Subject: Quick-coupler block for the loader's auxiliary hydraulics

We build skid-steer loaders and need a hydraulic quick-coupler block for the lift arm. It joins the auxiliary circuit to the attachment's hoses. After a loader has stood in the sun, up to 200 bar can be trapped in its own lines. Drivers then cannot connect, so they slacken a fitting and spill oil.

With the attachment stopped, one person must connect each hose by hand, without tools or oil on the ground. The push should stay below 250 N with no trapped pressure and below 400 N with 200 bar.

Attachments need one female and one male flat-face coupler to ISO 16028 size 12.5, and a male size 10 for the case drain. Our pressure tubes have 37 degree flares with 1-1/16-12 UN nuts; our drain line needs a G3/8 port to ISO 1179. Working pressure is 350 bar, with up to 100 l/min through each main coupler at a loss of no more than 2 bar. The drain sees 10 bar at most.

The block stands on two M10 bolts, 45 mm apart across the couplers and 15 mm apart along them. Beside the couplers we need two M6 threads, 25 mm apart in height and facing the same way as the couplers, for our dust-cap bracket.

Everything, couplers and tube ends included, must fit within 220 mm width, 220 mm length and 80 mm height, and weigh less than 6 kg. Hoses get dragged sideways with up to 500 N. Expect mud, road salt and oil from -25 to +100 °C.

A leaking main coupler must be replaceable with hand tools while the block stays on the arm and the tubes stay connected.

We need 4,000 a year and aim to pay no more than €250 each.

---

**What the pressure does to a hand and to a thread**

- A size 12.5 flat valve is 16 mm across, or 201 mm². With 200 bar trapped, 201 × 20 = 4.0 kN holds the male valve shut. No hand opens that, so the line must be emptied first.
- At 350 bar the same area gives 201 × 35 = 7.0 kN, which tries to throw a connected hose off.
- A 500 N side pull at the female face, 53 mm ahead of the block, gives 26.5 Nm at the block.

**Emptying the line with the hose itself**

1. **The whole coupler is the vent control.** A separate bleed valve would be cheaper, but it needs a free hand, and one left open drains the circuit to tank. Here each main coupler sits on a slider. Pushing the hose against it moves the slider 4 mm and opens the vent.

2. **The slider is pressure-balanced.** A plain tube sliding in a seal would be simpler. Even a 15 mm tube, hardly enough for the flow, gives 177 mm² × 20 MPa = 3.5 kN against the hand. So the slider carries a piston. Line pressure on its 18 mm tail pushes it out; the same pressure in a ring between the 24 mm neck and the 30 mm bore pushes it in. Since 30² - 24² = 18², both areas are 254 mm². The hand meets the spring and seal friction.

3. **Two shallow grooves make the valve.** They are 0.2 mm deep, in the piston's tail. At rest they stop 0.4 mm short of a hard polyurethane ring; after 2.4 mm of travel they pass under it. Oil leaks into the drain zone, through 7 mm cross passages and out of the drain port, so none reaches the ground.

4. **The return spring yields before the coupler is home.** Its rate is 81,500 × 2.2⁴ / (8 × 26.8³ × 2.5) = 5.0 N/mm. Compressed by 18 to 22 mm, it gives 89 to 109 N. With an estimated 45 N of drag the slider bottoms at about 150 N, below the 162 N of valve springs at full connection.

**Two couplers, one cartridge**

5. **Each main coupler is a cartridge screwed in from the front.** Bushing, slider, piston and rear body are the same on both sides, so four designs run at 8,000 a year. That serves the price, and a leaking coupler comes out without touching the tubes. The M48x1.5 thread holds 707 mm² × 35 MPa = 24.7 kN, from the 30 mm rear seal.

6. **The female front locks with fourteen 4 mm balls.** Each takes 7,000 / 14 = 500 N along the axis. Pressed out against the locking sleeve, they still reach 1.0 mm below the hose nose's surface. A ball ring holds them up while no hose is in, so the locking sleeve stays cocked and the hose goes in with one hand.

7. **The female valve is a sleeve on a fixed stem.** The hose's nose pushes the ball ring back; after 7 mm the ring picks up the sleeve and opens it by 10.5 mm. The stem's head meanwhile opens the hose's valve. The stem's 7 mm neck carries 7,000 / 38.5 = 182 MPa, so it is 42CrMo4.

**Fitting three couplers on one casting**

8. **The main axes are 120 mm apart, with the drain midway.** This leaves 30 mm between locking sleeve and drain nipple for fingers. Width is the spacing plus 78 mm, so 150 mm would give 228 mm and break the limit. The male barrel stands 40 mm behind the female.

9. **Ports lie straight behind the cavities.** A 55.5 mm cavity and a 19 mm port fit in a 76 mm barrel. Flare adapters screw into the ports, so a damaged flare does not scrap the block.

10. **The block is sand-cast ductile iron.** Cut from steel, its 198 × 116 × 70 mm outline is a 12.6 kg billet, mostly turned into chips; the price rules that out. Cast aluminium would be lighter, but 350 bar in the 30 mm bore of a 62 mm barrel gives 35 × (31² + 15²) / (31² - 15²) = 56 MPa on every cycle, which leaves it little fatigue margin.

**Making 4,000 a year**

- **Block:** cast with the parting through the axes, 3° draft (1.5° on the ear) and 2.5 mm of machining stock; then milled, bored, tapped and zinc plated.
- **Bushing, rear body, adapters, nipple:** turned C45. The bushing's bores stay unplated.
- **Slider, piston, valve sleeve, guide tube, stem, stem holder:** turned 42CrMo4. Slider and piston lands are ground. Short pilots centre the pistons and rear bodies, because threads alone do not.
- **Male nose:** turned 42CrMo4 with an induction-hardened ball race.
- **Ball body and locking sleeve:** turned 16MnCr5, case hardened where balls bear.
- **Valves, valve guide, ball ring, retainer:** turned C45.
- **Springs:** coiled with closed ends; those outside the oil are plated. The stop ring is bent from spring wire.
- **Bought:** 14 balls, 19 O-rings, 7 back-up rings, 6 glide rings, 2 felt wipers, 2 M8x1 taper plugs and a DIN 472 circlip.

**Building from the valve outward**

1. Plug the cross passages.
2. Slide seal, valve sleeve, spring and guide tube onto the stem; screw on the holder.
3. Fit sleeve spring, balls, locking sleeve and stop ring to the ball body. Add ball ring, ring spring and valve unit from behind.
4. Load the nose with seals, valve, spring and guide.
5. Pass each slider into its bushing, screw on the piston, then the coupler front. Add return spring and rear body.
6. Screw both cartridges into the block, then the drain nipple and the adapters.

**Check against the brief**

- **Size:** met; 198 wide, 197 long (201 with the locking sleeve forward, which leaves 19 mm for the tube nuts), 70 high.
- **Mass:** met; about 5 kg.
- **Push without trapped pressure:** to be tested. Springs give 72 + 32 + 58 = 162 N, including the hose's valve; seal drag is estimated at 41 N, so about 203 N in all. At the drain the nipple's spring gives 51 N; the hose's own share must be measured.
- **Push with 200 bar trapped:** to be tested; estimated at 240 to 360 N.
- **No tools, no oil on the ground:** met in layout; vented oil goes to tank.
- **350 bar:** to be tested. The highest local stresses are estimated at 450 MPa at the slider's floor and 480 MPa in the stem's seal groove. Burst and fatigue tests must confirm them.
- **100 l/min at 2 bar:** missed. Between the open valve sleeve and the stem's foot the gap is 2.3 mm on a mean diameter of 11.9 mm, or 86 mm². That passes an estimated 75 l/min at 2 bar; 100 l/min would lose about 3.6 bar. Before release, the passages of both couplers must be widened until the whole way loses no more than 2 bar. For this gap alone 86 × 100 / 75 = 115 mm² would do, but the six 5 mm holes behind it, 118 mm² together, would then cost about as much again; a slimmer stem is stressed more, so its strength has to be worked out again.
- **Drain at 10 bar:** met for strength; the nipple's thinnest neck wall is 1.85 mm, and 1 × 8 / 1.85 = 4 MPa.
- **Side pull:** strength not shown yet. The slimmest root, the drain nipple's neck, sees 44 MPa with the pull at its coupling face, and 114 MPa with the pull 60 mm further out on the hose's coupler. Tightening to 60 Nm adds about 60,000 / (0.2 × 22) / 104 = 131 MPa. Fatigue at the groove's notch has still to be worked out, and the neck thickened if it falls short.
- **Interfaces:** thread sizes, bolt pattern (45 × 15 mm), bracket threads (M6, 25 mm apart) and coupler diameters met. Ball races and entry depths still need gauging against ISO 16028.
- **Replacement on the arm:** to be tried. Each cartridge unscrews whole on a 50 mm hexagon, but its corners clear the mounting plane by only 6 mm, and adhesive locks its thread. If no hand spanner can turn it there, the feet must grow, for which 10 mm of height is left, or the adhesive must be weaker.
- **Mud, salt and temperature:** to be tested. Felt wipers, flush faces and zinc are the protection. The male valve and ball ring are only blackened, and need plating if they rust.
- **Price:** not costed; the casting and the shared cartridge parts serve it. Quotes must settle it before release.

**Trade-offs to know**

- The piston's back lies in the drain, so each bar there adds 45 N to the push. Lines must be vented with the attachment stopped.
- At a full 350 bar the push may reach 500 N.
- If the pump holds a line above about 85 bar, or the hose pulls hard sideways, friction can keep the slider in and the vent open until that load is off. A load held by the attachment could then drop, so before release each slider needs a lock, worked by hand after connecting, that brings it fully out, holds it there and shows from the driver's side of the hose when it is still off. The model still lacks both these locks and the wider passages.
- Full pressure leaves light ball marks on race and sleeve.
- The vent empties the loader's lines only, not the attachment's.

design.py (build123d, millimetres) builds the pieces and their assembly, and ends with product, the parts list, where each made piece names the folder of its shop programs. Its other words: bodies: what moves as one, the first standing still; joins: how the copies of a body hold; joints: a tree, each at 0 in the pose drawn; flexible: thin and springy; stops: copies that meet at the end of a range; followers: pushed along until they touch; springs: their two ends; order: each copy with the way it comes from, and how far; show: about six seconds of the product at work; stands: false if it is held, hung or bolted down; mounted: what a wall, door or bench holds; part_of: the larger machine; in_place: wound, tied or threaded where it sits; yearly: how many are made in a year; spec: the ratings, loads, sizes and flows of such a product. Part 1 of 2:

FILE: design.py
"""Flat-face coupler block for a skid-steer loader: two push-to-vent cartridges and a case-drain nipple."""
from functools import cache
from math import cos, radians, sqrt, tan

from build123d import *


# Block: origin on the drain axis, level with the female barrel's face; the parting is z = 0.
AXIS_HEIGHT = 33  # feet stand clear of the barrels
DRAFT, EAR_DRAFT, STOCK, BLEND, EDGE_R = 3, 1.5, 2.5, 4.5, 2
SPACING, STAGGER = 120, 40
BARRELS = [(-SPACING / 2, 0), (SPACING / 2, STAGGER)]
BARREL_D, BARREL_SHOULDER, REAR_D, BARREL_LENGTH, FACED_D = 62, 56.5, 48, 76, 63
MOUTHS = [[(BARREL_D - 3, -STOCK, 0), (BARREL_D, 3.5, 0)], [(BARREL_D, -STOCK, 6)]]  # one tapered, one rounded
DRAIN_BARREL_D, DRAIN_FRONT, DRAIN_BACK = 39, 1.5, 95
WEB_HALF, WEBS = 13, [(19, 74), (STAGGER + 0.5, 90)]
BOLTS = [(-22.5, 50.5), (22.5, 65.5)]
BOSS_D, BOSS_TOP, WAIST_R = 32.5, 37, 20
BOLT_D, COUNTERBORE_D, COUNTERBORE_DEPTH, COUNTERBORE_R = 11, 25.5, 11, 1.5
EAR_TIP, EAR_HALF, EAR_ROOT_HALF, EAR_THICK = 107, 21, 30, 13
EAR_THREAD, EAR_SINK_D, EAR_HOLES = (6, 1), 8, [(100, -12.5), (100, 12.5)]
CAVITY_THREAD, CAVITY_TAPPED, CAVITY_DRILLED = (48, 1.5), 17, 19.5
CAVITY_D, CAVITY_STEP, CAVITY_DEPTH, FEED_D = 45, 47.5, 55.5, 12.5
PORT_THREAD, PORT_TAPPED, PORT_DEPTH = (22, 1.5), 16.5, 19  # ISO 6149-1 ports for adapters and nipple
PORT_SEAT_D, PORT_SEAT_DEPTH, PORT_SEAT_ANGLE = 23.8, 2.4, 15  # ISO 6149-1 sealing cone
PORT_THROAT_D = PORT_SEAT_D - 2 * PORT_SEAT_DEPTH * tan(radians(PORT_SEAT_ANGLE))
RECESS_D, RECESS_DEPTH, SPOT_D, SPOT_DEPTH = 29, 2, 53.5, 1.5  # sunk seats of the nipple and of the cartridges
TANK_THREAD, TANK_TAPPED, TANK_DEPTH = (16.66, 1.337), 13, 17  # ISO 1179 G3/8 drain port
CAVITY_LEAD = 1.3  # length of the seals' 30 degree lead-ins
CROSS_D, PLUG_THREAD, PLUG_KEY, PLUG_LENGTH, PLUG_TAPPED = 7, (8, 1), 4, 8, 10.5
PLUG_SPOT_D, CROSS_SLANT = 11, 13  # slanted, the female passage's drill clears the male barrel
# Cross passages: the plugged entry, and the depth
CROSSINGS = [(Pos(18, 27.5) * Rot(Z=-CROSS_SLANT) * Rot(Y=90), 61), (Pos((SPACING + BARREL_D) / 2, STAGGER + 38) * Rot(Y=90), 91)]

# Round pieces: z runs outward along the axis from the block's face.
# A thread is (diameter, pitch, front, back), a groove (diameter, front, back).
PLAY, BREAK, LEAD = 0.08, 0.3, 0.8
VENT_STROKE, INSERTION, PICK_UP, LOCK_STROKE, SLEEVE_PULL, DRAIN_STROKE = 4, 17.5, 7, 3.5, 1, 16

# Venting unit. The ring between piston bore and neck has the tail's area, so line pressure doesn't move the slider.
# The piston's back lies in the drain: lines are vented with the attachment stopped and the drain at tank pressure.
HEX_AF, HEX_CORNERS, HEX_BACK, BUSH_FRONT, COLLAR_D = 50, 54, 1, 12.5, 52
HEX_TURNS, NIPPLE_TURN = (25, 18), 8  # where the hexagons stop when tight
SLIDER_D, SLIDER_SHOULDER, SOCKET_D, SLIDER_FRONT = 39, 18.5, 34, 24
NECK_D, PISTON_D, TAIL_D = 24, 30, 18
NECK_BORE, LAND_BORE = NECK_D + 0.2, TAIL_D + 0.3  # only the slider's barrel and the piston's head guide
NECK_PILOT_D, BUSH_PILOT_D, PILOT, PILOT_PLAY = 20.5, 37, 3, 0.03  # spigots that centre piston and rear body
BUSH_PLAY, REAR_PLAY = 0.3, 0.2  # in the cavity, where the thread centres the cartridge
TAPER, TAPER_DROP = 1.5, 1  # length and change in diameter of the glide rings' lead-ins
SLIDER_STOP, PISTON_FRONT, PISTON_BACK, BUSH_STEP, BUSH_BACK = -5, -17.5, -25, -27, -37
SEAT_D, SEAT_FRONT, DISC_FRONT, DISC_BACK, THROAT_D, FUNNEL_BACK = 28, 9, 2, -2, 22, -12
ROOT_R = 1.2  # on both sides of the slider's floor; the chamfers of bushing, guide and holder clear it
BUSH_THREAD, BUSH_RELIEF = (*CAVITY_THREAD, -4, -15), (45.6, -SPOT_DEPTH, -4)
SOCKET_THREAD, SOCKET_RELIEF = (30, 1, SLIDER_FRONT, 12), (30.4, 12, SEAT_FRONT)
NECK_THREAD, NECK_RELIEF = (20, 1, -22, -30), (18.6, PISTON_FRONT - PILOT + BREAK, -22)
PISTON_THREAD, PISTON_RELIEF = (20, 1, PISTON_FRONT - PILOT, -30), (20.4, -30, -32)
SPIGOT_THREAD, SPIGOT_RELIEF = (36, 1, -31.5, BUSH_BACK), (34.6, BUSH_STEP - PILOT + BREAK, -31.5)
SKIRT_THREAD, SKIRT_RELIEF = (36, 1, BUSH_STEP - PILOT, BUSH_BACK), (36.4, BUSH_BACK, -39)
GLAND, GLIDE_WALL, GLIDE_WIDTH = 5, 1, 2  # glide rings in ISO 7425 grooves, each pressed on by an O-ring
ROD_GROOVE, PISTON_GROOVE = (NECK_D + GLAND, -11.5, -13.7), (PISTON_D - GLAND, -19.5, -21.7)
VENT_GROOVE, REAR_GROOVE = (TAIL_D + GLAND, -46.5, -48.7), (26.8, -49.5, -53.5)
BUSH_GROOVE, SEAT_GROOVE = (41.8, -22, -24.7), (25.6, 7.4, 4.2)
WIPER_GROOVE, WIPER_BORE = (44, 11, 7.5), 38.5  # oiled felt: it filters the air that the stroke draws in
SLIDER_KEY, SLIDER_BORE, TAIL_BORE = 12, 12.3, 14  # a key through the tail holds the slider
GALLERY_D, GALLERY_FRONT = 27, -15  # oil room ahead of the piston
BALANCE_D, BALANCE = 1.5, Pos(0, NECK_D / 2, GALLERY_FRONT) * Rot(X=-90)  # feeds the gallery
PISTON_FLOOR, PISTON_AF, FLATS_FRONT, HUB_BACK, TAIL_END = -32, 21, -34, -39, -51
FLUTE_D, FLUTE_DEPTH, FLUTE_FRONT, FLUTE_BACK = 1, 0.2, -40, -45.8  # vent grooves, which the hard glide ring bridges
FLUTE_AXIS = (TAIL_D + FLUTE_D) / 2 - FLUTE_DEPTH
SKIRT_D, LAND_FRONT, LAND_BACK, SPILL_D, SPILL_Z, SPILLS = 41, -44, -49.7, 3, -41.5, 4
FLOW_D, FLOW_CIRCLE, FLOW_HOLES = 5, 17, 6

# Male front: ISO 16028 size 12.5. A ball race is (root diameter, z, radius).
NOSE_D, MALE_FACE, VALVE_D, NOSE_RACE, NOSE_BASE_D = 24.5, 50, 16, (22.1, 37, 2.5), 30.6
NOSE_THREAD, NOSE_RELIEF = (30, 1, 22, 12.5), (28.4, SLIDER_FRONT + 0.2, 22)
FACE_GROOVE, VALVE_SEAT, NOSE_BORE = (18.4, 48.5, 45.3), 42.5, 18.5
CUP_D, CUP_FLOOR, CUP_BACK, PIN_D, PIN_BORE = 10, 46, 23, 7, 3

# Female front: ISO 16028 size 12.5.
FEMALE_FACE, MOUTH_D, BODY_D, RING_D = 53, 24.6, 30.3, 24.4
SLEEVE_D, SLEEVE_BORE, KNURL_D, KNURLS = 38.4, 30.5, 39.2, [(45, 38), (31.5, 24.5)]
KNURL_TEETH, KNURL_ANGLE, KNURL_DEPTH = 64, 30, 0.3
SLEEVE_EDGE_R, SLEEVE_LINE, MOUTH_CHAMFER = 1.5, (37.9, 46.4, 45.4), 1
BALL_D, BALL_Z, BALLS, BALL_HOLE_D, BALL_CUP_R = 4, 48.5, 14, 4.1, 13.2  # round-ended seats, centred at that radius
BALL_R = (RING_D + BALL_D) / 2
BALL_LIP_R = (BALL_CUP_R + (MOUTH_D**2 - BALL_HOLE_D**2) / 4 / BALL_CUP_R) / 2  # where a seat's round end meets the mouth
BALL_DROP = BALL_R - BALL_LIP_R - sqrt(BALL_LIP_R**2 - (MOUTH_D**2 - BALL_D**2) / 4)  # from the ball ring down to the lip
RAMP_FOOT = BALL_Z + SLEEVE_BORE / 2 - BALL_R - BALL_D / sqrt(2)  # the 45 degree ramp rests on the raised balls
RAMP = 1.4
BALL_GROOVE = (SLEEVE_BORE + 2 * RAMP, 52, RAMP_FOOT + RAMP)
BODY_BORE, BODY_STEP, BODY_BACK, COLLAR_FRONT, COLLAR_BACK = 25.7, 44.5, 11, 31.5, 29.8
BODY_THREAD = (30, 1, SLIDER_FRONT + 2, 12.5)
LEDGE_D = 28.8  # the guide tube's flange, which leads the valve unit's thrust into the ball body
SLEEVE_SKIRT, SLEEVE_SEAT = 34.3, 42.5
SLEEVE_POCKET = (35.2, SLEEVE_SEAT, COLLAR_FRONT - LOCK_STROKE)  # room for the spring to swell
STOP_WIRE, STOP_R, STOP_ARC, STOP_Z = 1.2, 17.25, 320, 25.75
STOP_FREE = -20  # free, the ring opens by so many degrees: it presses into its groove
STOP_GROOVE = (2 * STOP_R + STOP_WIRE, STOP_Z + 0.7, STOP_Z - STOP_WIRE / 2)
RING_BORE, RING_FLOOR, RING_SEAT = 20, 50.5, 42.5
TUBE_D, TUBE_FRONT, TUBE_GROOVE = 21.6, 21, (18.4, 19.7, 16.5)
VALVE_BORE, VALVE_BACK = 13.5, 15.5
VALVE_MOUTH, VALVE_LEAD = 14.3, 0.7  # 30 degree lead-in for the stem's seal
HEAD_BACK, STEM_D, HUB_D, STEM_GROOVE = 51.8, 8, 11.5, (11.1, 50, 46.8)
STEM_THREAD, HOLDER_THREAD = (8, 0.75, 0, -7.5), (8, 0.75, DISC_FRONT, -7.5)
STEM_NECK_D, STEM_NECK_R, FOOT_D, FOOT_FRONT, SHANK_BACK = 7, 0.75, 11, 3, 4.5  # the foot bears the preload
STEM_KEY, STEM_KEY_HOLE, STEM_KEY_DEPTH, STEM_HOLE_DEPTH = 4, 4.1, 3.5, 4.5
FLANGE_FRONT = RING_FLOOR - PICK_UP
FLANGE_BACK = FLANGE_FRONT - 1.5

# Drain nipple (ISO 16028 size 10) and adapters (ISO 8434-2, 37 degree flare, 1-1/16-12 UN): z from the shoulder.
NIPPLE_D, NIPPLE_FACE, NIPPLE_VALVE_D, NIPPLE_RACE = 19.75, 34, 12.7, (17.8, 26.3, 3)
NIPPLE_AF, NIPPLE_CORNERS, NIPPLE_HEX_FRONT = 24, 27.4, 13
NIPPLE_BORE, NIPPLE_SEAT, NIPPLE_GROOVE, POPPET_BACK = 16, 23.5, (15.1, 32.5, 30.3), 21.5
POPPET_D, GUIDE_BORE, GUIDE_D, GUIDE_FRONT, POPPET_END = 10.5, 4, 6.2, 0, -5  # the valve's pin runs in the retainer
STUD_NECK, STUD_END = -3, -15  # ISO 6149-2
STUD_THREAD, STUD_GROOVE = (*PORT_THREAD, STUD_NECK, STUD_END), (19.7, 0, STUD_NECK)
RETAINER_FRONT, RETAINER_BACK = -7, -11.5
CLIP_THICK, CLIP_WIDTH, CLIP_LUG, CLIP_EYE, CLIP_GAP = 1, 2, 3.8, 1.7, 70  # DIN 472 16x1
CLIP_GROOVE = (16.8, RETAINER_BACK + 0.1, RETAINER_BACK - CLIP_THICK)
RETAINER_HOLE_D, RETAINER_CIRCLE, RETAINER_HOLES = 3.8, 10.4, 6
ADAPTER_AF, ADAPTER_CORNERS, ADAPTER_HEX = 30, 34, 6.5
FLARE_TIP, FLARE_TIP_D, FLARE_D, FLARE_BORE, FLARE_ANGLE = ADAPTER_HEX + 21.9, 16.9, 23.8, 15.5, 37
FLARE_THREAD, FLARE_RELIEF = (26.99, 2.117, FLARE_TIP - 6.5, 9.7), (23.8, 9.7, ADAPTER_HEX)

# Springs: wire, outside diameter, active coils, free length, z of the front and back seats
SPRINGS = {
    "Return spring": (2.2, 29, 2.5, 37, PISTON_BACK, LAND_FRONT),
    "Male valve spring": (1.3, 13.2, 11, 58, VALVE_SEAT - 2, DISC_FRONT),
    "Female valve spring": (1.5, 19.4, 3, 34.5, FLANGE_BACK, TUBE_FRONT),
    "Ring spring": (1.5, 25, 4.5, 50, RING_SEAT, BODY_BACK),
    "Sleeve spring": (1.5, 34, 2, 34, SLEEVE_SEAT, COLLAR_FRONT),
    "Drain spring": (1.2, 13.6, 6, 40, POPPET_BACK, RETAINER_FRONT),
}
DRY_SPRINGS = ("Female valve spring", "Ring spring", "Sleeve spring")  # outside the oil, and so plated
# O-rings (bore, cord; 70 Shore A, in the ports 90), their back-up rings (bore, outside) and the glide rings (bore)
O_RINGS = {"Neck seal": (26, 1.8), "Bushing seal": (41.5, 2), "Piston seal": (25, 1.8),
           "Rear seal": (26.5, 2), "Vent seal": (20, 1.8), "Socket seal": (25.5, 1.5), "Valve seal": (16, 1.5),
           "Stem seal": (10.5, 1.5), "Drain seal": (12.5, 1.5), "Port seal": (19.3, 2.2)}
BACK_UPS = {"Rear back-up": (26.8, 29.9), "Socket back-up": (25.6, 27.9), "Valve back-up": (16, 18.4), "Stem back-up": (11.1, 13.4)}
GLIDE_RINGS = {"Neck glide ring": NECK_D, "Piston glide ring": PISTON_D - 2 * GLIDE_WALL, "Vent glide ring": TAIL_D}
BACK_UP, BACK_UP_ARC = 1, 356


def turned(*outline, mode=Mode.ADD, on=Plane.XY):
    """Revolves an outline of (diameter, z) corners about the plane's z; a third number chamfers that corner,
    or rounds it if negative."""
    with BuildSketch(Plane(on.origin, x_dir=on.x_dir, z_dir=-on.y_dir)) as section:
        Polygon(*[(d / 2, z) for d, z, *_ in outline], align=None)
        for d, z, size in (corner for corner in outline if len(corner) == 3):
            (chamfer if size > 0 else fillet)(section.vertices().sort_by_distance((d / 2, z, 0))[0], abs(size))
    revolve(section.sketch, Axis(on.origin, on.z_dir), mode=mode)


def groove(d, front, back, inside=False):
    far = 0 if inside else 2 * d
    turned((d, front), (far, front), (far, back), (d, back), mode=Mode.SUBTRACT)


def race(root, z, radius):
    with Locations((0, 0, z)):
        Torus(root / 2 + radius, radius, mode=Mode.SUBTRACT)


def flats(across, back):
    with BuildSketch(Plane.XY.offset(back)) as waste:
        Circle(across)
        RegularPolygon(across / 2, 6, major_radius=False, mode=Mode.SUBTRACT)
    extrude(waste.sketch, across, mode=Mode.SUBTRACT)


def key_socket(across, back, length):
    with BuildSketch(Plane.XY.offset(back)) as key:
        RegularPolygon(across / 2, 6, major_radius=False)
    extrude(key.sketch, length, mode=Mode.SUBTRACT)


def around(d, z, count):
    """Places evenly spaced on a diameter, each with its z pointing outward."""
    return [Rot(0, 0, (k + 0.5) * 360 / count) * Pos(d / 2, 0, z) * Rot(0, 90, 0) for k in range(count)]


def hole_circle(circle, count):
    return PolarLocations(circle / 2, count, start_angle=180 / count)


def flow_holes(d, circle, count):
    with hole_circle(circle, count):
        Hole(d / 2)


def facing(x, y, way=-1):
    """A plane on the block whose z points out of its front (-1) or its back (1)."""
    return Plane((x, y, 0), x_dir=(1, 0, 0), z_dir=(0, way, 0))


def blend_in(part, shape, radius):
    """Joins a shape to the casting with a fillet all round its root."""
    before = part.part
    add(shape)
    fillet(new_edges(before, shape, combined=part.part), radius)


def web(x, front, back):
    lean = WEB_HALF * tan(radians(DRAFT))
    with BuildPart() as part:
        with BuildSketch(Plane.YZ) as section:
            Polygon((front, 0), (front + lean, -WEB_HALF), (back - lean, -WEB_HALF),
                    (back, 0), (back - lean, WEB_HALF), (front + lean, WEB_HALF), align=None)
            fillet(section.vertices().group_by(Axis.Y)[1], WEB_HALF)
            fillet(section.vertices().filter_by(lambda v: abs(v.Y) > WEB_HALF / 2), 3)
        extrude(amount=x)
    return part.part


def bolt_bosses():
    """Two bosses and the waist between them, drafted both ways from the parting."""
    a, b = (Vector(bolt) for bolt in BOLTS)
    half, radius = (b - a).length / 2, BOSS_D / 2 + BOSS_TOP * tan(radians(DRAFT))
    reach = sqrt((radius + WAIST_R) ** 2 - half**2)
    with BuildPart() as part:
        with BuildSketch(Plane((a + b) / 2, x_dir=b - a, z_dir=(0, 0, 1))) as plan:
            with GridLocations(2 * half, 0, 2, 1):
                Circle(radius)
            Polygon((-half, 0), (0, -reach), (half, 0), (0, reach), align=None)
            with GridLocations(0, 2 * reach, 1, 2):
                Circle(WAIST_R, mode=Mode.SUBTRACT)
        extrude(amount=BOSS_TOP)
        draft(part.faces().filter_by(GeomType.CYLINDER), Plane.XY, DRAFT)
        fillet(part.edges().group_by(Axis.Z)[-1], EDGE_R)
        mirror(about=Plane.XY)
        split(bisect_by=Plane.XY.offset(-AXIS_HEIGHT - STOCK))
    return part.part


def ear():
    root, front, back, lean = SPACING / 2, STAGGER - STOCK + 0.3, STAGGER + EAR_THICK, tan(radians(EAR_DRAFT))
    with BuildPart() as part:
        with BuildSketch(Plane.XZ) as outline:
            Polygon((root, 0), (EAR_TIP, 0), (EAR_TIP - lean * EAR_HALF, EAR_HALF), (root, EAR_ROOT_HALF), align=None)
            fillet(outline.vertices().sort_by(Axis.X)[2], BLEND)
        extrude(amount=-2 * back)
        with BuildSketch(Plane.YZ):
            Polygon((front, 0), (back, 0), (back - lean * BOSS_TOP, BOSS_TOP), (front + lean * BOSS_TOP, BOSS_TOP), align=None)
        extrude(amount=2 * EAR_TIP, mode=Mode.INTERSECT)
        cheeks = part.faces().sort_by(SortBy.AREA)[-2:]
        fillet(cheeks.edges().filter_by(lambda e: e.center().Z > 1 and e.center().X > root + 1), 3)
        mirror(about=Plane.XY)
    return part.part


def barrel(x, front, back, *outline):
    """A cast barrel along y through (diameter, y, corner radius), with drafted stock on both ends."""
    lean = tan(radians(DRAFT)) / 2
    side = -1 if x < 0 else 1
    with BuildSketch(Plane((x, front, 0), x_dir=(side, 0, 0), z_dir=(0, 0, side))) as section:
        Polygon((0, -STOCK - lean * outline[0][0]), *[(d / 2, y) for d, y, _ in outline],
                (0, back - front + STOCK + lean * outline[-1][0]), align=None)
        for d, y, radius in outline:
            if radius:
                fillet(section.vertices().sort_by_distance((d / 2, y, 0))[0], radius)
    revolve(section.sketch, Axis((x, 0, 0), (0, 1, 0)))


@cache
def casting():
    """The block as it leaves the sand."""
    length = DRAIN_BACK - DRAIN_FRONT
    with BuildPart() as part:
        for (x, y), mouth in zip(BARRELS, MOUTHS):
            barrel(x, y, y + BARREL_LENGTH, *mouth, (BARREL_D, BARREL_SHOULDER, 3),
                   (REAR_D, BARREL_SHOULDER + 5, 2 * BLEND), (REAR_D, BARREL_LENGTH + STOCK, 6))
        barrel(0, DRAIN_FRONT, DRAIN_BACK, (DRAIN_BARREL_D - 4, -STOCK, 0), (DRAIN_BARREL_D, 4, 0), (DRAIN_BARREL_D, length + STOCK, 5))
        for (x, _), span in zip(BARRELS, WEBS):
            blend_in(part, web(x, *span), BLEND)
        blend_in(part, bolt_bosses(), 3)
        blend_in(part, ear(), EDGE_R)
    return part.part


def tap_drill(thread):
    return round(thread[0] - thread[1], 1)


def sink(on, d, depth, mode=Mode.ADD):
    with BuildSketch(on) as mouth:
        Circle(d / 2)
    extrude(mouth.sketch, -depth, mode=mode)


def cavity(on):
    thread, pitch = CAVITY_THREAD
    turned((0, 0), (SPOT_D, 0), (SPOT_D, -SPOT_DEPTH), (thread + 1, -SPOT_DEPTH), (thread, -SPOT_DEPTH - 0.5),
           (thread, -CAVITY_TAPPED), (thread - pitch, -CAVITY_TAPPED),
           (thread - pitch, -CAVITY_DRILLED), (CAVITY_D, -CAVITY_DRILLED - CAVITY_LEAD), (CAVITY_D, -CAVITY_STEP),
           (PISTON_D + pitch, -CAVITY_STEP), (PISTON_D, -CAVITY_STEP - CAVITY_LEAD), (PISTON_D, -CAVITY_DEPTH),
           (FEED_D, -CAVITY_DEPTH), (FEED_D, -BARREL_LENGTH), (0, -BARREL_LENGTH), on=on)


def seal_port(on):
    d, core = PORT_THREAD[0], tap_drill(PORT_THREAD)
    turned((0, 0), (PORT_SEAT_D, 0), (PORT_THROAT_D, -PORT_SEAT_DEPTH), (d, (d - PORT_THROAT_D) / 2 - PORT_SEAT_DEPTH),
           (d, -PORT_TAPPED), (core, -PORT_TAPPED), (core, -PORT_DEPTH), (0, -PORT_DEPTH), on=on)


def make_block():
    with BuildPart() as part:
        add(casting())
        split(bisect_by=Plane.XY.offset(-AXIS_HEIGHT))
        with BuildPart(mode=Mode.SUBTRACT) as cuts:
            with Locations(*BOLTS), Locations((0, 0, BOSS_TOP)):
                Cylinder(COUNTERBORE_D / 2, 2 * COUNTERBORE_DEPTH)
                fillet(cuts.edges().group_by(Axis.Z)[0], COUNTERBORE_R)
                Cylinder(BOLT_D / 2, 4 * BOSS_TOP)
            for x, y in BARRELS:
                sink(facing(x, y), FACED_D, -2 * STOCK)
                sink(facing(x, y + BARREL_LENGTH, 1), FACED_D, -2 * STOCK)
                cavity(facing(x, y))
                seal_port(facing(x, y + BARREL_LENGTH, 1))
            sink(facing(EAR_TIP - EAR_HALF, STAGGER), FACED_D, -2 * STOCK)
            for x, z in EAR_HOLES:
                d = EAR_THREAD[0]
                turned((0, 0), (EAR_SINK_D, 0), (d, (d - EAR_SINK_D) / 2), (d, -EAR_THICK), (0, -EAR_THICK),
                       on=facing(x, STAGGER).shift_origin((x, STAGGER, z)))
            # Drain channel from the nipple to the rear port, and the cross passages from both cavities into it
            front, back = facing(0, DRAIN_FRONT), facing(0, DRAIN_BACK, 1)
            for end in (front, back):
                sink(end, DRAIN_BARREL_D + 2, -2 * STOCK)
            sink(front, RECESS_D, RECESS_DEPTH)
            sink(front, FEED_D, DRAIN_BACK)
            seal_port(front.offset(-RECESS_DEPTH))
            sink(back, TANK_THREAD[0], TANK_TAPPED)
            sink(back, tap_drill(TANK_THREAD), TANK_DEPTH)
            for entry, depth in CROSSINGS:
                sink(Plane(entry), PLUG_SPOT_D, -BLEND)
                sink(Plane(entry), PLUG_THREAD[0], PLUG_TAPPED)
                sink(Plane(entry), CROSS_D, depth)
    return part.part


def make_bushing():
    (thread, _, _, thread_end), spigot = BUSH_THREAD, SPIGOT_THREAD[0]
    pilot, pilot_end, floor = BUSH_PILOT_D - PILOT_PLAY, SPIGOT_RELIEF[1], SLIDER_STOP - VENT_STROKE
    with BuildPart() as part:
        turned((SLIDER_D, BUSH_FRONT, BREAK), (HEX_AF - 1, BUSH_FRONT), (HEX_CORNERS, BUSH_FRONT - 1.2),
               (HEX_CORNERS, HEX_BACK + 1), (COLLAR_D, HEX_BACK), (COLLAR_D, -SPOT_DEPTH, BREAK), (thread, -SPOT_DEPTH),
               (thread, thread_end, 1), (CAVITY_D - BUSH_PLAY, thread_end), (CAVITY_D - BUSH_PLAY, BUSH_STEP, LEAD),
               (pilot, BUSH_STEP), (pilot, pilot_end + BREAK), (spigot, pilot_end), (spigot, BUSH_BACK, LEAD),
               (PISTON_D + TAPER_DROP, BUSH_BACK, BREAK), (PISTON_D + TAPER_DROP, pilot_end - TAPER), (PISTON_D, pilot_end),
               (PISTON_D, PISTON_FRONT), (GALLERY_D, PISTON_FRONT), (GALLERY_D, GALLERY_FRONT), (NECK_BORE, GALLERY_FRONT, BREAK),
               (NECK_BORE, floor, ROOT_R), (SLIDER_D, floor))
        groove(*BUSH_RELIEF)
        groove(*SPIGOT_RELIEF)
        groove(*BUSH_GROOVE)
        groove(*WIPER_GROOVE, inside=True)
        groove(*ROD_GROOVE, inside=True)
        flats(HEX_AF, HEX_BACK)
    return part.part


def make_slider():
    (thread, _, _, end), pilot, pilot_end = NECK_THREAD, NECK_PILOT_D - PILOT_PLAY, NECK_RELIEF[1]
    with BuildPart() as part:
        turned((SOCKET_THREAD[0], SLIDER_FRONT), (SOCKET_D, SLIDER_FRONT, BREAK), (SOCKET_D, SLIDER_SHOULDER),
               (SLIDER_D - PLAY, SLIDER_SHOULDER, 1.2), (SLIDER_D - PLAY, SLIDER_STOP, LEAD), (NECK_D, SLIDER_STOP, -ROOT_R),
               (NECK_D, PISTON_FRONT + TAPER), (NECK_D - TAPER_DROP, PISTON_FRONT), (pilot, PISTON_FRONT),
               (pilot, pilot_end + BREAK), (thread, pilot_end), (thread, end, LEAD),
               (SLIDER_BORE, end), (SLIDER_BORE, FUNNEL_BACK), (THROAT_D, DISC_BACK), (SEAT_D, DISC_BACK, -ROOT_R),
               (SEAT_D, SEAT_FRONT, 0.5), (SOCKET_THREAD[0], SEAT_FRONT))
        groove(*NECK_RELIEF)
        groove(*SOCKET_RELIEF, inside=True)
        key_socket(SLIDER_KEY, end, DISC_BACK - end)
        sink(Plane(BALANCE), BALANCE_D, NECK_D / 2, Mode.SUBTRACT)
    return part.part


def make_piston():
    (thread, _, thread_front, _), head = PISTON_THREAD, PISTON_D - PLAY
    with BuildPart() as part:
        turned((NECK_PILOT_D, PISTON_FRONT, 0.2), (head, PISTON_FRONT, BREAK), (head, PISTON_BACK, BREAK),
               (NECK_D, PISTON_BACK), (NECK_D, HUB_BACK, LEAD), (TAIL_D, HUB_BACK), (TAIL_D, TAIL_END + TAPER),
               (TAIL_D - TAPER_DROP, TAIL_END), (TAIL_BORE, TAIL_END), (TAIL_BORE, PISTON_FLOOR),
               (thread, PISTON_FLOOR), (thread, thread_front), (NECK_PILOT_D, thread_front))
        groove(*PISTON_GROOVE)
        groove(*PISTON_RELIEF, inside=True)
        with BuildSketch(Plane.XY.offset(FLATS_FRONT)), GridLocations(0, PISTON_AF + NECK_D, 1, 2):
            Rectangle(NECK_D, NECK_D)
        extrude(amount=HUB_BACK - FLATS_FRONT, mode=Mode.SUBTRACT)
        for side in (-1, 1):
            middle = (0, side * FLUTE_AXIS, (FLUTE_FRONT + FLUTE_BACK) / 2)
            with BuildSketch(Plane.YZ.shift_origin(middle)):
                SlotCenterToCenter(FLUTE_FRONT - FLUTE_BACK, FLUTE_D, rotation=90)
                split(bisect_by=Plane.YZ)
            revolve(axis=Axis(middle, (0, 0, 1)), mode=Mode.SUBTRACT)
    return part.part


def make_rear_body():
    (thread, _, thread_front, _), step, back = SKIRT_THREAD, 0.5 - CAVITY_STEP, 0.5 - CAVITY_DEPTH
    with BuildPart() as part:
        turned((BUSH_PILOT_D, BUSH_STEP, 0.2), (SKIRT_D, BUSH_STEP, 0.2), (SKIRT_D, step, BREAK), (PISTON_D - REAR_PLAY, step, -0.5),
               (PISTON_D - REAR_PLAY, back, 0.5), (TAIL_D + 2, back, BREAK), (TAIL_D + 2, LAND_BACK), (LAND_BORE, LAND_BACK),
               (LAND_BORE, LAND_FRONT, BREAK), (PISTON_D, LAND_FRONT), (PISTON_D, SKIRT_RELIEF[2], LEAD),
               (thread, SKIRT_RELIEF[2]), (thread, thread_front), (BUSH_PILOT_D, thread_front))
        groove(*REAR_GROOVE)
        groove(*VENT_GROOVE, inside=True)
        groove(*SKIRT_RELIEF, inside=True)
        for place in around(SKIRT_D, SPILL_Z, SPILLS):
            sink(Plane(place), SPILL_D, SKIRT_D - PISTON_D, Mode.SUBTRACT)
    return part.part


def make_nose():
    thread, _, _, thread_end = NOSE_THREAD
    base = NOSE_RELIEF[1]
    with BuildPart() as part:
        turned((VALVE_D, MALE_FACE, 0.2), (NOSE_D, MALE_FACE, 0.5), (NOSE_D, MALE_FACE - INSERTION),
               (NOSE_BASE_D, base + 5), (NOSE_BASE_D, base), (thread, base), (thread, thread_end, LEAD),
               (SEAT_D - PLAY, thread_end), (SEAT_D - PLAY, DISC_FRONT, 0.5), (THROAT_D, DISC_FRONT),
               (THROAT_D, base + 5), (NOSE_BORE, NOSE_RACE[1] - 1), (NOSE_BORE, VALVE_SEAT - (NOSE_BORE - VALVE_D) / 2),
               (VALVE_D, VALVE_SEAT))
        race(*NOSE_RACE)
        groove(*NOSE_RELIEF)
        groove(*SEAT_GROOVE)
        groove(*FACE_GROOVE, inside=True)
    return part.part


def valve_head(bore, face, seat):
    """Outline of a flat valve from its face to behind the cone that stops it."""
    return (0, face), (bore - PLAY, face, 0.2), (bore - PLAY, seat + PLAY / 2), (bore + 1.5, seat - 0.75), (bore + 1.5, seat - 2)


def make_male_valve():
    with BuildPart() as part:
        turned(*valve_head(VALVE_D, MALE_FACE, VALVE_SEAT), (CUP_D, VALVE_SEAT - 2), (CUP_D, CUP_BACK, BREAK),
               (PIN_D, CUP_BACK), (PIN_D, CUP_FLOOR), (0, CUP_FLOOR))
    return part.part


def make_valve_guide():
    pin, tip = PIN_D - 0.2, CUP_FLOOR - INSERTION
    with BuildPart() as part:
        turned((PIN_BORE, tip), (pin, tip, 0.5), (pin, DISC_FRONT), (SEAT_D - PLAY, DISC_FRONT, BREAK),
               (SEAT_D - PLAY, DISC_BACK, ROOT_R), (PIN_BORE, DISC_BACK))
        flow_holes(FLOW_D, FLOW_CIRCLE, FLOW_HOLES)
    return part.part


def make_ball_body():
    thread = BODY_THREAD[0]
    with BuildPart() as part:
        turned((MOUTH_D, FEMALE_FACE, MOUTH_CHAMFER), (BODY_D, FEMALE_FACE, BREAK), (BODY_D, COLLAR_FRONT, -BREAK),
               (SOCKET_D, COLLAR_FRONT), (SOCKET_D, COLLAR_BACK), (thread, COLLAR_BACK, -0.5),
               (thread, BODY_BACK, (thread - LEDGE_D) / 2), (BODY_BORE, BODY_BACK), (BODY_BORE, BODY_STEP), (MOUTH_D, BODY_STEP))
        for place in around(2 * BALL_CUP_R, BALL_Z, BALLS):  # the round end leaves the lip that keeps the ball in
            with BuildSketch(Plane(place * Rot(X=90))):
                SlotCenterPoint((0, BALL_D / 2), (0, 0), BALL_HOLE_D)
                split(bisect_by=Plane.YZ)
            revolve(axis=place.z_axis, mode=Mode.SUBTRACT)
    return part.part


def knurl(front, back):
    """Crossed V grooves round a band of the sleeve."""
    with BuildSketch(Plane.YZ) as vee:
        Polygon((0, -KNURL_DEPTH), (2 * KNURL_DEPTH, KNURL_DEPTH), (-2 * KNURL_DEPTH, KNURL_DEPTH), align=None)
    cut = extrude(vee.sketch, (front - back + 1) / 2 / cos(radians(KNURL_ANGLE)), both=True, mode=Mode.PRIVATE)
    for hand in (-1, 1):
        add([at * Rot(Z=hand * KNURL_ANGLE) * cut for at in around(KNURL_D, (front + back) / 2, KNURL_TEETH)], mode=Mode.SUBTRACT)


def make_locking_sleeve():
    back = SLIDER_SHOULDER + SLEEVE_PULL
    with BuildPart() as part:
        turned((SLEEVE_BORE, FEMALE_FACE, 0.2), (SLEEVE_D, FEMALE_FACE, -SLEEVE_EDGE_R), (SLEEVE_D, back, BREAK),
               (SLEEVE_SKIRT, back, BREAK), (SLEEVE_SKIRT, SLEEVE_SEAT), (SLEEVE_BORE, SLEEVE_SEAT))
        for front, rear in KNURLS:
            turned((SLEEVE_D, front + 0.4), (KNURL_D, front), (KNURL_D, rear), (SLEEVE_D, rear - 0.4))
        groove(*BALL_GROOVE, inside=True)
        turned((0, BALL_GROOVE[2]), BALL_GROOVE[::2], (SLEEVE_BORE, RAMP_FOOT), (0, RAMP_FOOT), mode=Mode.SUBTRACT)
        groove(*STOP_GROOVE, inside=True)
        groove(*SLEEVE_POCKET, inside=True)
        groove(*SLEEVE_LINE)
        for band in KNURLS:
            knurl(*band)
    return part.part


def make_stop_ring():
    with BuildPart() as part:
        with BuildSketch(Plane.XZ), Locations((STOP_R, 0)):
            Circle(STOP_WIRE / 2)
        revolve(axis=Axis.Z, revolution_arc=STOP_ARC)
    return part.part


def make_ball_ring():
    flange, back = BODY_BORE - 0.2, TUBE_FRONT + INSERTION
    with BuildPart() as part:
        turned((VALVE_D + 0.1, FEMALE_FACE, 0.2), (RING_D, FEMALE_FACE, BREAK), (RING_D, BODY_STEP), (flange, BODY_STEP),
               (flange, RING_SEAT), (TUBE_D, RING_SEAT), (TUBE_D, back),
               (RING_BORE, back), (RING_BORE, RING_FLOOR), (VALVE_D + 0.1, RING_FLOOR, BREAK))
    return part.part


def make_valve_sleeve():
    d, flange = VALVE_D - PLAY, RING_BORE - 0.4
    with BuildPart() as part:
        turned((VALVE_BORE, HEAD_BACK - VALVE_LEAD), (VALVE_MOUTH, HEAD_BACK), (d, HEAD_BACK, 0.2), (d, FLANGE_FRONT),
               (flange, FLANGE_FRONT, BREAK), (flange, FLANGE_BACK), (d, FLANGE_BACK), (d, VALVE_BACK, BREAK), (VALVE_BORE, VALVE_BACK))
    return part.part


def make_guide_tube():
    with BuildPart() as part:
        turned((VALVE_D, TUBE_FRONT, 0.2), (TUBE_D, TUBE_FRONT, 0.2), (TUBE_D, BODY_BACK), (LEDGE_D, BODY_BACK),
               (LEDGE_D, SEAT_FRONT + BREAK), (SEAT_D - PLAY, SEAT_FRONT), (SEAT_D - PLAY, DISC_FRONT, 0.5),
               (THROAT_D, DISC_FRONT), (VALVE_D, BODY_BACK + 1))
        groove(*SEAT_GROOVE)
        groove(*TUBE_GROOVE, inside=True)
    return part.part


def make_stem():
    (thread, _, start, end), land = STEM_THREAD, STEM_GROOVE[2] - 0.8
    with BuildPart() as part:
        turned((0, FEMALE_FACE), (VALVE_D - PLAY, FEMALE_FACE, 0.2), (VALVE_D - PLAY, HEAD_BACK), (VALVE_BORE - PLAY, HEAD_BACK),
               (VALVE_BORE - PLAY, land), (STEM_D, land - 3.5), (STEM_D, SHANK_BACK), (FOOT_D, FOOT_FRONT), (FOOT_D, DISC_FRONT),
               (STEM_NECK_D, DISC_FRONT, -STEM_NECK_R), (STEM_NECK_D, start + (thread - STEM_NECK_D) / 2), (thread, start),
               (thread, end, 0.5), (0, end))
        groove(*STEM_GROOVE)
        sink(Plane.XY.offset(end), STEM_KEY_HOLE, -STEM_HOLE_DEPTH, Mode.SUBTRACT)
        key_socket(STEM_KEY, end, STEM_KEY_DEPTH)
    return part.part


def make_stem_holder():
    thread, _, _, end = HOLDER_THREAD
    with BuildPart() as part:
        turned((thread, DISC_FRONT), (SEAT_D - PLAY, DISC_FRONT, BREAK), (SEAT_D - PLAY, DISC_BACK, ROOT_R),
               (HUB_D, DISC_BACK), (HUB_D, end, LEAD), (thread, end))
        flow_holes(FLOW_D, FLOW_CIRCLE, FLOW_HOLES)
    return part.part


def make_drain_nipple():
    thread, neck = STUD_THREAD[0], NIPPLE_AF - 0.5
    with BuildPart() as part:
        turned((NIPPLE_VALVE_D, NIPPLE_FACE, 0.2), (NIPPLE_D, NIPPLE_FACE, 0.5), (NIPPLE_D, NIPPLE_HEX_FRONT + 4),
               (neck, NIPPLE_HEX_FRONT + 2), (neck, NIPPLE_HEX_FRONT), (NIPPLE_CORNERS, NIPPLE_HEX_FRONT - 1.2),
               (NIPPLE_CORNERS, 0, BREAK), (thread, 0), (thread, STUD_END, 1), (NIPPLE_BORE, STUD_END, BREAK),
               (NIPPLE_BORE, NIPPLE_SEAT - (NIPPLE_BORE - NIPPLE_VALVE_D) / 2), (NIPPLE_VALVE_D, NIPPLE_SEAT))
        race(*NIPPLE_RACE)
        groove(*STUD_GROOVE)
        groove(*NIPPLE_GROOVE, inside=True)
        groove(*CLIP_GROOVE, inside=True)
        flats(NIPPLE_AF, HEX_BACK)
    return part.part


def make_drain_valve():
    pin, shoulder = GUIDE_BORE - 0.15, GUIDE_FRONT + DRAIN_STROKE
    with BuildPart() as part:
        turned(*valve_head(NIPPLE_VALVE_D, NIPPLE_FACE, NIPPLE_SEAT), (POPPET_D, POPPET_BACK), (POPPET_D, POPPET_BACK - 2),
               (GUIDE_D, shoulder), (pin, shoulder), (pin, POPPET_END, 0.5), (0, POPPET_END))
    return part.part


def make_retainer():
    d = NIPPLE_BORE - PLAY
    with BuildPart() as part:
        turned((GUIDE_BORE, GUIDE_FRONT), (GUIDE_D, GUIDE_FRONT, 0.2), (GUIDE_D, RETAINER_FRONT), (d, RETAINER_FRONT, BREAK),
               (d, RETAINER_BACK, BREAK), (GUIDE_BORE, RETAINER_BACK))
        flow_holes(RETAINER_HOLE_D, RETAINER_CIRCLE, RETAINER_HOLES)
    return part.part


def make_adapter():
    stud, (thread, _, thread_front, _) = STUD_THREAD[0], FLARE_THREAD
    cone = (FLARE_D - FLARE_TIP_D) / 2 / tan(radians(FLARE_ANGLE))
    with BuildPart() as part:
        turned((FLARE_BORE, FLARE_TIP), (FLARE_TIP_D, FLARE_TIP), (FLARE_D, FLARE_TIP - cone), (FLARE_D, thread_front),
               (thread, thread_front - 1.6), (thread, ADAPTER_HEX), (ADAPTER_AF - 1, ADAPTER_HEX),
               (ADAPTER_CORNERS, ADAPTER_HEX - 1.2), (ADAPTER_CORNERS, 0, BREAK), (stud, 0), (stud, STUD_END, 1),
               (FEED_D, STUD_END), (FEED_D, 0), (FLARE_BORE, ADAPTER_HEX))
        groove(*STUD_GROOVE)
        groove(*FLARE_RELIEF)
        flats(ADAPTER_AF, 0)
    return part.part


def make_spring(name):
    wire, outer, _, _, front, back = SPRINGS[name]
    with BuildPart() as part:
        turned((outer, 0), (outer, front - back), (outer - 2 * wire, front - back), (outer - 2 * wire, 0))
    return part.part


def make_o_ring(bore, cord):
    with BuildPart() as part:
        Torus((bore + cord) / 2, cord / 2)
    return part.part


def make_back_up(bore, outer):
    with BuildPart() as part:
        with BuildSketch(Plane.XZ), Locations((bore / 2, 0)):
            Rectangle((outer - bore) / 2, BACK_UP, align=Align.MIN)
        revolve(axis=Axis.Z, revolution_arc=BACK_UP_ARC)
    return part.part


def make_ring(bore, outer, width):
    with BuildPart() as part:
        Cylinder(outer / 2, width)
        Hole(bore / 2)
    return part.part


def make_ball():
    with BuildPart() as part:
        Sphere(BALL_D / 2)
    return part.part


def make_circlip():
    r = CLIP_GROOVE[0] / 2
    with BuildPart() as part:
        with BuildSketch():
            Circle(r)
            with Locations((0.4, 0)):
                Circle(r - CLIP_WIDTH + 0.4, mode=Mode.SUBTRACT)
            Polygon((0, 0), (r, -r * tan(radians(CLIP_GAP / 2))), (r, r * tan(radians(CLIP_GAP / 2))), align=None, mode=Mode.SUBTRACT)
            with PolarLocations(r - CLIP_LUG + CLIP_EYE, 2, -CLIP_GAP / 2, 2 * CLIP_GAP):
                Circle(CLIP_EYE)
                Circle(CLIP_EYE / 2, mode=Mode.SUBTRACT)
        extrude(amount=-CLIP_THICK)
    return part.part


def make_plug():
    with BuildPart() as part:
        turned((0, 0), (PLUG_THREAD[0], 0), (PLUG_THREAD[0], -PLUG_LENGTH, 0.6), (0, -PLUG_LENGTH))
        key_socket(PLUG_KEY, 0, -PLUG_KEY)
    return part.part


def spring(name):
    return Pos(Z=SPRINGS[name][-1]) * make_spring(name)


def seal(name, at, backed=1):
    """An O-ring in a groove whose back-up ring is in front (1) or absent (0)."""
    return Pos(Z=(at[1] + at[2] - backed * BACK_UP) / 2) * make_o_ring(*O_RINGS[name])


def back_up(name, at):
    return Pos(Z=at[1] - BACK_UP) * make_back_up(*BACK_UPS[name])


def glide_ring(name, at):
    bore = GLIDE_RINGS[name]
    return Pos(Z=(at[1] + at[2]) / 2) * make_ring(bore, bore + 2 * GLIDE_WALL, GLIDE_WIDTH)


def wiper(d, front, back):
    return Pos(Z=(front + back) / 2) * make_ring(WIPER_BORE, d, front - back)

BLOCK = Pos(Z=AXIS_HEIGHT)
FEMALE, MALE = BOTH = [BLOCK * facing(*at).location * Rot(Z=turn) for at, turn in zip(BARRELS, HEX_TURNS)]
DRAIN = BLOCK * facing(0, DRAIN_FRONT + RECESS_DEPTH).location * Rot(Z=NIPPLE_TURN)
ADAPTERS = [BLOCK * facing(x, y + BARREL_LENGTH, 1).location for x, y in BARRELS]
PLUGS = [BLOCK * entry for entry, _ in CROSSINGS]
BALL_SEATS = [FEMALE * place for place in around(2 * BALL_R, BALL_Z, BALLS)]

if __name__ == "__main__":
    assembly = Compound(children=[
        BLOCK * make_block(),  # Block-1
        *[at * make_bushing() for at in BOTH],  # Bushing
        *[at * make_slider() for at in BOTH],  # Slider
        *[at * make_piston() for at in BOTH],  # Piston
        *[at * make_rear_body() for at in BOTH],  # Rear body
        *[at * spring("Return spring") for at in BOTH],  # Return spring
        MALE * make_nose(),  # Nose-1
        MALE * make_male_valve(),  # Male valve-1
        MALE * make_valve_guide(),  # Valve guide-1
        MALE * spring("Male valve spring"),  # Male valve spring-1
        FEMALE * make_ball_body(),  # Ball body-1
        *[at * make_ball() for at in BALL_SEATS],  # Ball
        FEMALE * make_locking_sleeve(),  # Locking sleeve-1
        FEMALE * spring("Sleeve spring"),  # Sleeve spring-1
        FEMALE * Pos(Z=STOP_Z) * make_stop_ring(),  # Stop ring-1
        FEMALE * make_ball_ring(),  # Ball ring-1
        FEMALE * spring("Ring spring"),  # Ring spring-1
        FEMALE * make_valve_sleeve(),  # Valve sleeve-1
        FEMALE * spring("Female valve spring"),  # Female valve spring-1
        FEMALE * make_guide_tube(),  # Guide tube-1
        FEMALE * make_stem(),  # Stem-1
        FEMALE * make_stem_holder(),  # Stem holder-1
        DRAIN * make_drain_nipple(),  # Drain nipple-1
        DRAIN * make_drain_valve(),  # Drain valve-1
        DRAIN * spring("Drain spring"),  # Drain spring-1
        DRAIN * make_retainer(),  # Retainer-1
        DRAIN * Pos(Z=RETAINER_BACK) * make_circlip(),  # Circlip-1
        *[at * make_adapter() for at in ADAPTERS],  # Adapter
        *[at * make_plug() for at in PLUGS],  # Plug
        *[at * wiper(*WIPER_GROOVE) for at in BOTH],  # Wiper
        *[at * seal("Neck seal", ROD_GROOVE, 0) for at in BOTH],  # Neck seal
        *[at * glide_ring("Neck glide ring", ROD_GROOVE) for at in BOTH],  # Neck glide ring
        *[at * seal("Bushing seal", BUSH_GROOVE, 0) for at in BOTH],  # Bushing seal
        *[at * seal("Piston seal", PISTON_GROOVE, 0) for at in BOTH],  # Piston seal
        *[at * glide_ring("Piston glide ring", PISTON_GROOVE) for at in BOTH],  # Piston glide ring
        *[at * seal("Rear seal", REAR_GROOVE) for at in BOTH],  # Rear seal
        *[at * back_up("Rear back-up", REAR_GROOVE) for at in BOTH],  # Rear back-up
        *[at * seal("Vent seal", VENT_GROOVE, 0) for at in BOTH],  # Vent seal
        *[at * glide_ring("Vent glide ring", VENT_GROOVE) for at in BOTH],  # Vent glide ring
        *[at * seal("Socket seal", SEAT_GROOVE) for at in BOTH],  # Socket seal
        *[at * back_up("Socket back-up", SEAT_GROOVE) for at in BOTH],  # Socket back-up
        FEMALE * seal("Valve seal", TUBE_GROOVE),  # Valve seal-1
        FEMALE * back_up("Valve back-up", TUBE_GROOVE),  # Valve back-up-1
        MALE * seal("Valve seal", FACE_GROOVE),  # Valve seal-2
        MALE * back_up("Valve back-up", FACE_GROOVE),  # Valve back-up-2
        FEMALE * seal("Stem seal", STEM_GROOVE),  # Stem seal-1
        FEMALE * back_up("Stem back-up", STEM_GROOVE),  # Stem back-up-1
        DRAIN * seal("Drain seal", NIPPLE_GROOVE, 0),  # Drain seal-1
        *[at * seal("Port seal", STUD_GROOVE, 0) for at in (*ADAPTERS, DRAIN)],  # Port seal
    ])

OUT, IN = [0, -1, 0], [0, 1, 0]
WORKING_BAR, DRAIN_BAR, TANK_PORT = 350, 10, [0, DRAIN_BACK - 2, AXIS_HEIGHT]
THRUST, HOSE_PULL = 7000, 500  # newtons: working pressure on a valve's face, and a hose dragged sideways
BALL_WAYS = {k: list(at.z_axis.direction) for k, at in enumerate(BALL_SEATS, 1)}


def point(at, z, r=0):
    return list((at * Pos(r, 0, z)).position)


def made(name, material, finish="zinc steel", male=(), female=(), **more):
    threads = [{"male": t in male, "d": t[0], "pitch": t[1], "from": [0, 0, t[2]], "to": [0, 0, t[3]]} for t in (*male, *female)]
    return {name: {"folder": name.lower().replace(" ", "_"), "material": material, "finish": finish, "threads": threads, **more}}


def tapped(at, thread, depth):
    at = BLOCK.inverse() * at
    return {"male": False, "d": thread[0], "pitch": thread[1], "from": point(at, 0), "to": point(at, -depth)}


def slide(name, on, at, z, travel, **more):
    return {"name": name, "type": "slide", "on": on, "moves": name, "at": point(at, z), "axis": OUT, "range": travel, **more}


def stop(joint, at, *between):
    return {"joint": joint, "at": at, "between": between}


def sprung(copy, at, back_body, front_body):
    front, back = SPRINGS[copy[:-2]][-2:]
    return {"copy": copy, "from": [back_body, point(at, back)], "to": [front_body, point(at, front)]}


def flow(bar, bore, inlet, outlet, opened):
    return {"of": "mineral oil", "bar": bar, "in": inlet, "out": outlet, "open": opened, "shut": dict.fromkeys(opened, 0), "bore": bore}


def put(way, *copies, **more):
    return [{"put": [copy], "from": way, "travel": 90, **more} for copy in copies]


def group(name, first, *steps):
    return {"group": name, "steps": [{"put": [first]}, *steps]}


def numbered(n, *names):
    return [f"{name}-{n}" for name in names]


def cartridge(n):
    """Steps that build a venting unit round coupler front n, and fit it."""
    return [
        group(f"piston {n}", f"Piston-{n}", *put(IN, *numbered(n, "Piston seal", "Piston glide ring"))),
        group(f"rear body {n}", f"Rear body-{n}", *put(IN, *numbered(n, "Vent seal", "Vent glide ring", "Rear back-up", "Rear seal"))),
        group(f"cartridge {n}", f"Bushing-{n}", *put(IN, *numbered(n, "Neck seal", "Neck glide ring", "Bushing seal")),
              *put(OUT, f"Wiper-{n}", f"Slider-{n}"), *put(IN, f"@piston {n}"), *put(OUT, f"@front {n}"),
              *put(IN, f"Return spring-{n}", f"@rear body {n}")),
        *put(OUT, f"@cartridge {n}"),
    ]


C45, CRMO, CASE = "steel C45", "alloy steel 42CrMo4", "case-hardening steel 16MnCr5"  # 42CrMo4 bar comes quenched and tempered
INLETS = [point(at, FLARE_TIP - 2) for at in ADAPTERS]
SLIDING = ("Slider", "Piston", "Piston seal", "Piston glide ring", "Socket seal", "Socket back-up", "Valve seal", "Valve back-up")
LOCKED = [("Stem-1", "Stem holder-1"), ("Ball body-1", "Slider-1"), ("Nose-1", "Slider-2"),
          *[numbered(n, *pair) for n in (1, 2) for pair in (("Piston", "Slider"), ("Rear body", "Bushing"))],
          *[(copy, "Block-1") for n in (1, 2) for copy in numbered(n, "Bushing", "Plug")]]

product = {
    "name": "Flat-face hydraulic coupler block",
    "yearly": 4000,
    "part_of": "skid-steer loader",
    "stands": False,
    "mounted": ["Block-1"],
    "pieces": {
        **made("Block", "ductile iron", threads=[
            *[tapped(at, CAVITY_THREAD, CAVITY_TAPPED) for at in BOTH],
            *[tapped(at, PORT_THREAD, PORT_TAPPED) for at in (*ADAPTERS, DRAIN)],
            *[tapped(at, PLUG_THREAD, PLUG_TAPPED) for at in PLUGS],
            tapped(BLOCK * facing(0, DRAIN_BACK, 1).location, TANK_THREAD, TANK_TAPPED)]),
        **made("Bushing", C45, male=[BUSH_THREAD, SPIGOT_THREAD]),
        **made("Slider", CRMO, male=[NECK_THREAD], female=[SOCKET_THREAD]),
        **made("Piston", CRMO, "steel", female=[PISTON_THREAD]),
        **made("Rear body", C45, "steel", female=[SKIRT_THREAD]),
        **made("Nose", CRMO, male=[NOSE_THREAD]),
        **made("Male valve", C45, "blackened steel"),
        **made("Valve guide", C45),
        **made("Ball body", CASE, male=[BODY_THREAD]),
        **made("Locking sleeve", CASE),
        **made("Stop ring", "spring steel", flexible=True),
        **made("Ball ring", C45, "blackened steel"),
        **made("Valve sleeve", CRMO),
        **made("Guide tube", CRMO),
        **made("Stem", CRMO, male=[STEM_THREAD]),
        **made("Stem holder", CRMO, female=[HOLDER_THREAD]),
        **made("Drain nipple", C45, male=[STUD_THREAD]),
        **made("Drain valve", C45),
        **made("Retainer", C45),
        **made("Adapter", C45, male=[STUD_THREAD, FLARE_THREAD]),
        **{name: made(name, "spring steel", "zinc steel" if name in DRY_SPRINGS else "steel")[name] for name in SPRINGS},
        "Ball": {"bought": f"BALL {BALL_D}"},
        "Circlip": {"bought": "DIN 472 16x1 internal circlip", "material": "spring steel", "finish": "blackened steel", "flexible": True},
        "Plug": {"bought": "DIN 906 M8x1 taper plug", "material": "steel", "finish": "zinc steel", "grams": 2,
                 "threads": [{"male": True, "d": PLUG_THREAD[0], "pitch": PLUG_THREAD[1], "from": [0, 0, 0], "to": [0, 0, -PLUG_LENGTH]}]},
        "Wiper": {"bought": f"oiled felt wiper ring, rod {SLIDER_D}", "material": "felt", "finish": "dark grey felt"},
        **{name: {"bought": f"ORING {bore}x{cord}", "material": "rubber NBR"} for name, (bore, cord) in O_RINGS.items()},
        **{name: {"bought": f"ISO 7425 glide ring, {kind}", "material": material, "finish": "brown plastic", "flexible": True}
           for name, material, kind in (("Neck glide ring", "PTFE", f"rod {NECK_D}, bronze-filled PTFE"),
                                        ("Piston glide ring", "PTFE", f"bore {PISTON_D}, bronze-filled PTFE"),
                                        ("Vent glide ring", "TPU", f"rod {TAIL_D}, polyurethane 72 Shore D"))},
        **{name: {"bought": f"split PTFE back-up ring {bore} x {outer} x {BACK_UP}", "material": "PTFE",
                  "finish": "white plastic", "flexible": True} for name, (bore, outer) in BACK_UPS.items()},
    },
    "bodies": {
        "block": ["Block-1"],
        "female slider": numbered(1, *SLIDING, "Ball body", "Guide tube", "Stem", "Stem holder", "Stem seal", "Stem back-up",
                                  "Sleeve spring", "Ring spring"),
        "male slider": numbered(2, *SLIDING) + numbered(1, "Nose", "Valve guide", "Male valve spring"),
        "male valve": ["Male valve-1"],
        "ball ring": ["Ball ring-1"],
        "valve sleeve": ["Valve sleeve-1", "Female valve spring-1"],
        "locking sleeve": ["Locking sleeve-1", "Stop ring-1"],
        "drain valve": ["Drain valve-1"],
        **{f"ball {k}": [f"Ball-{k}"] for k in BALL_WAYS},
    },
    "joins": [["Circlip-1", "Drain nipple-1", "snap"], ["Stop ring-1", "Locking sleeve-1", "snap"],
              *[[*pair, "glue"] for pair in LOCKED]],  # screwed tight, with anaerobic locker and sealant on the thread
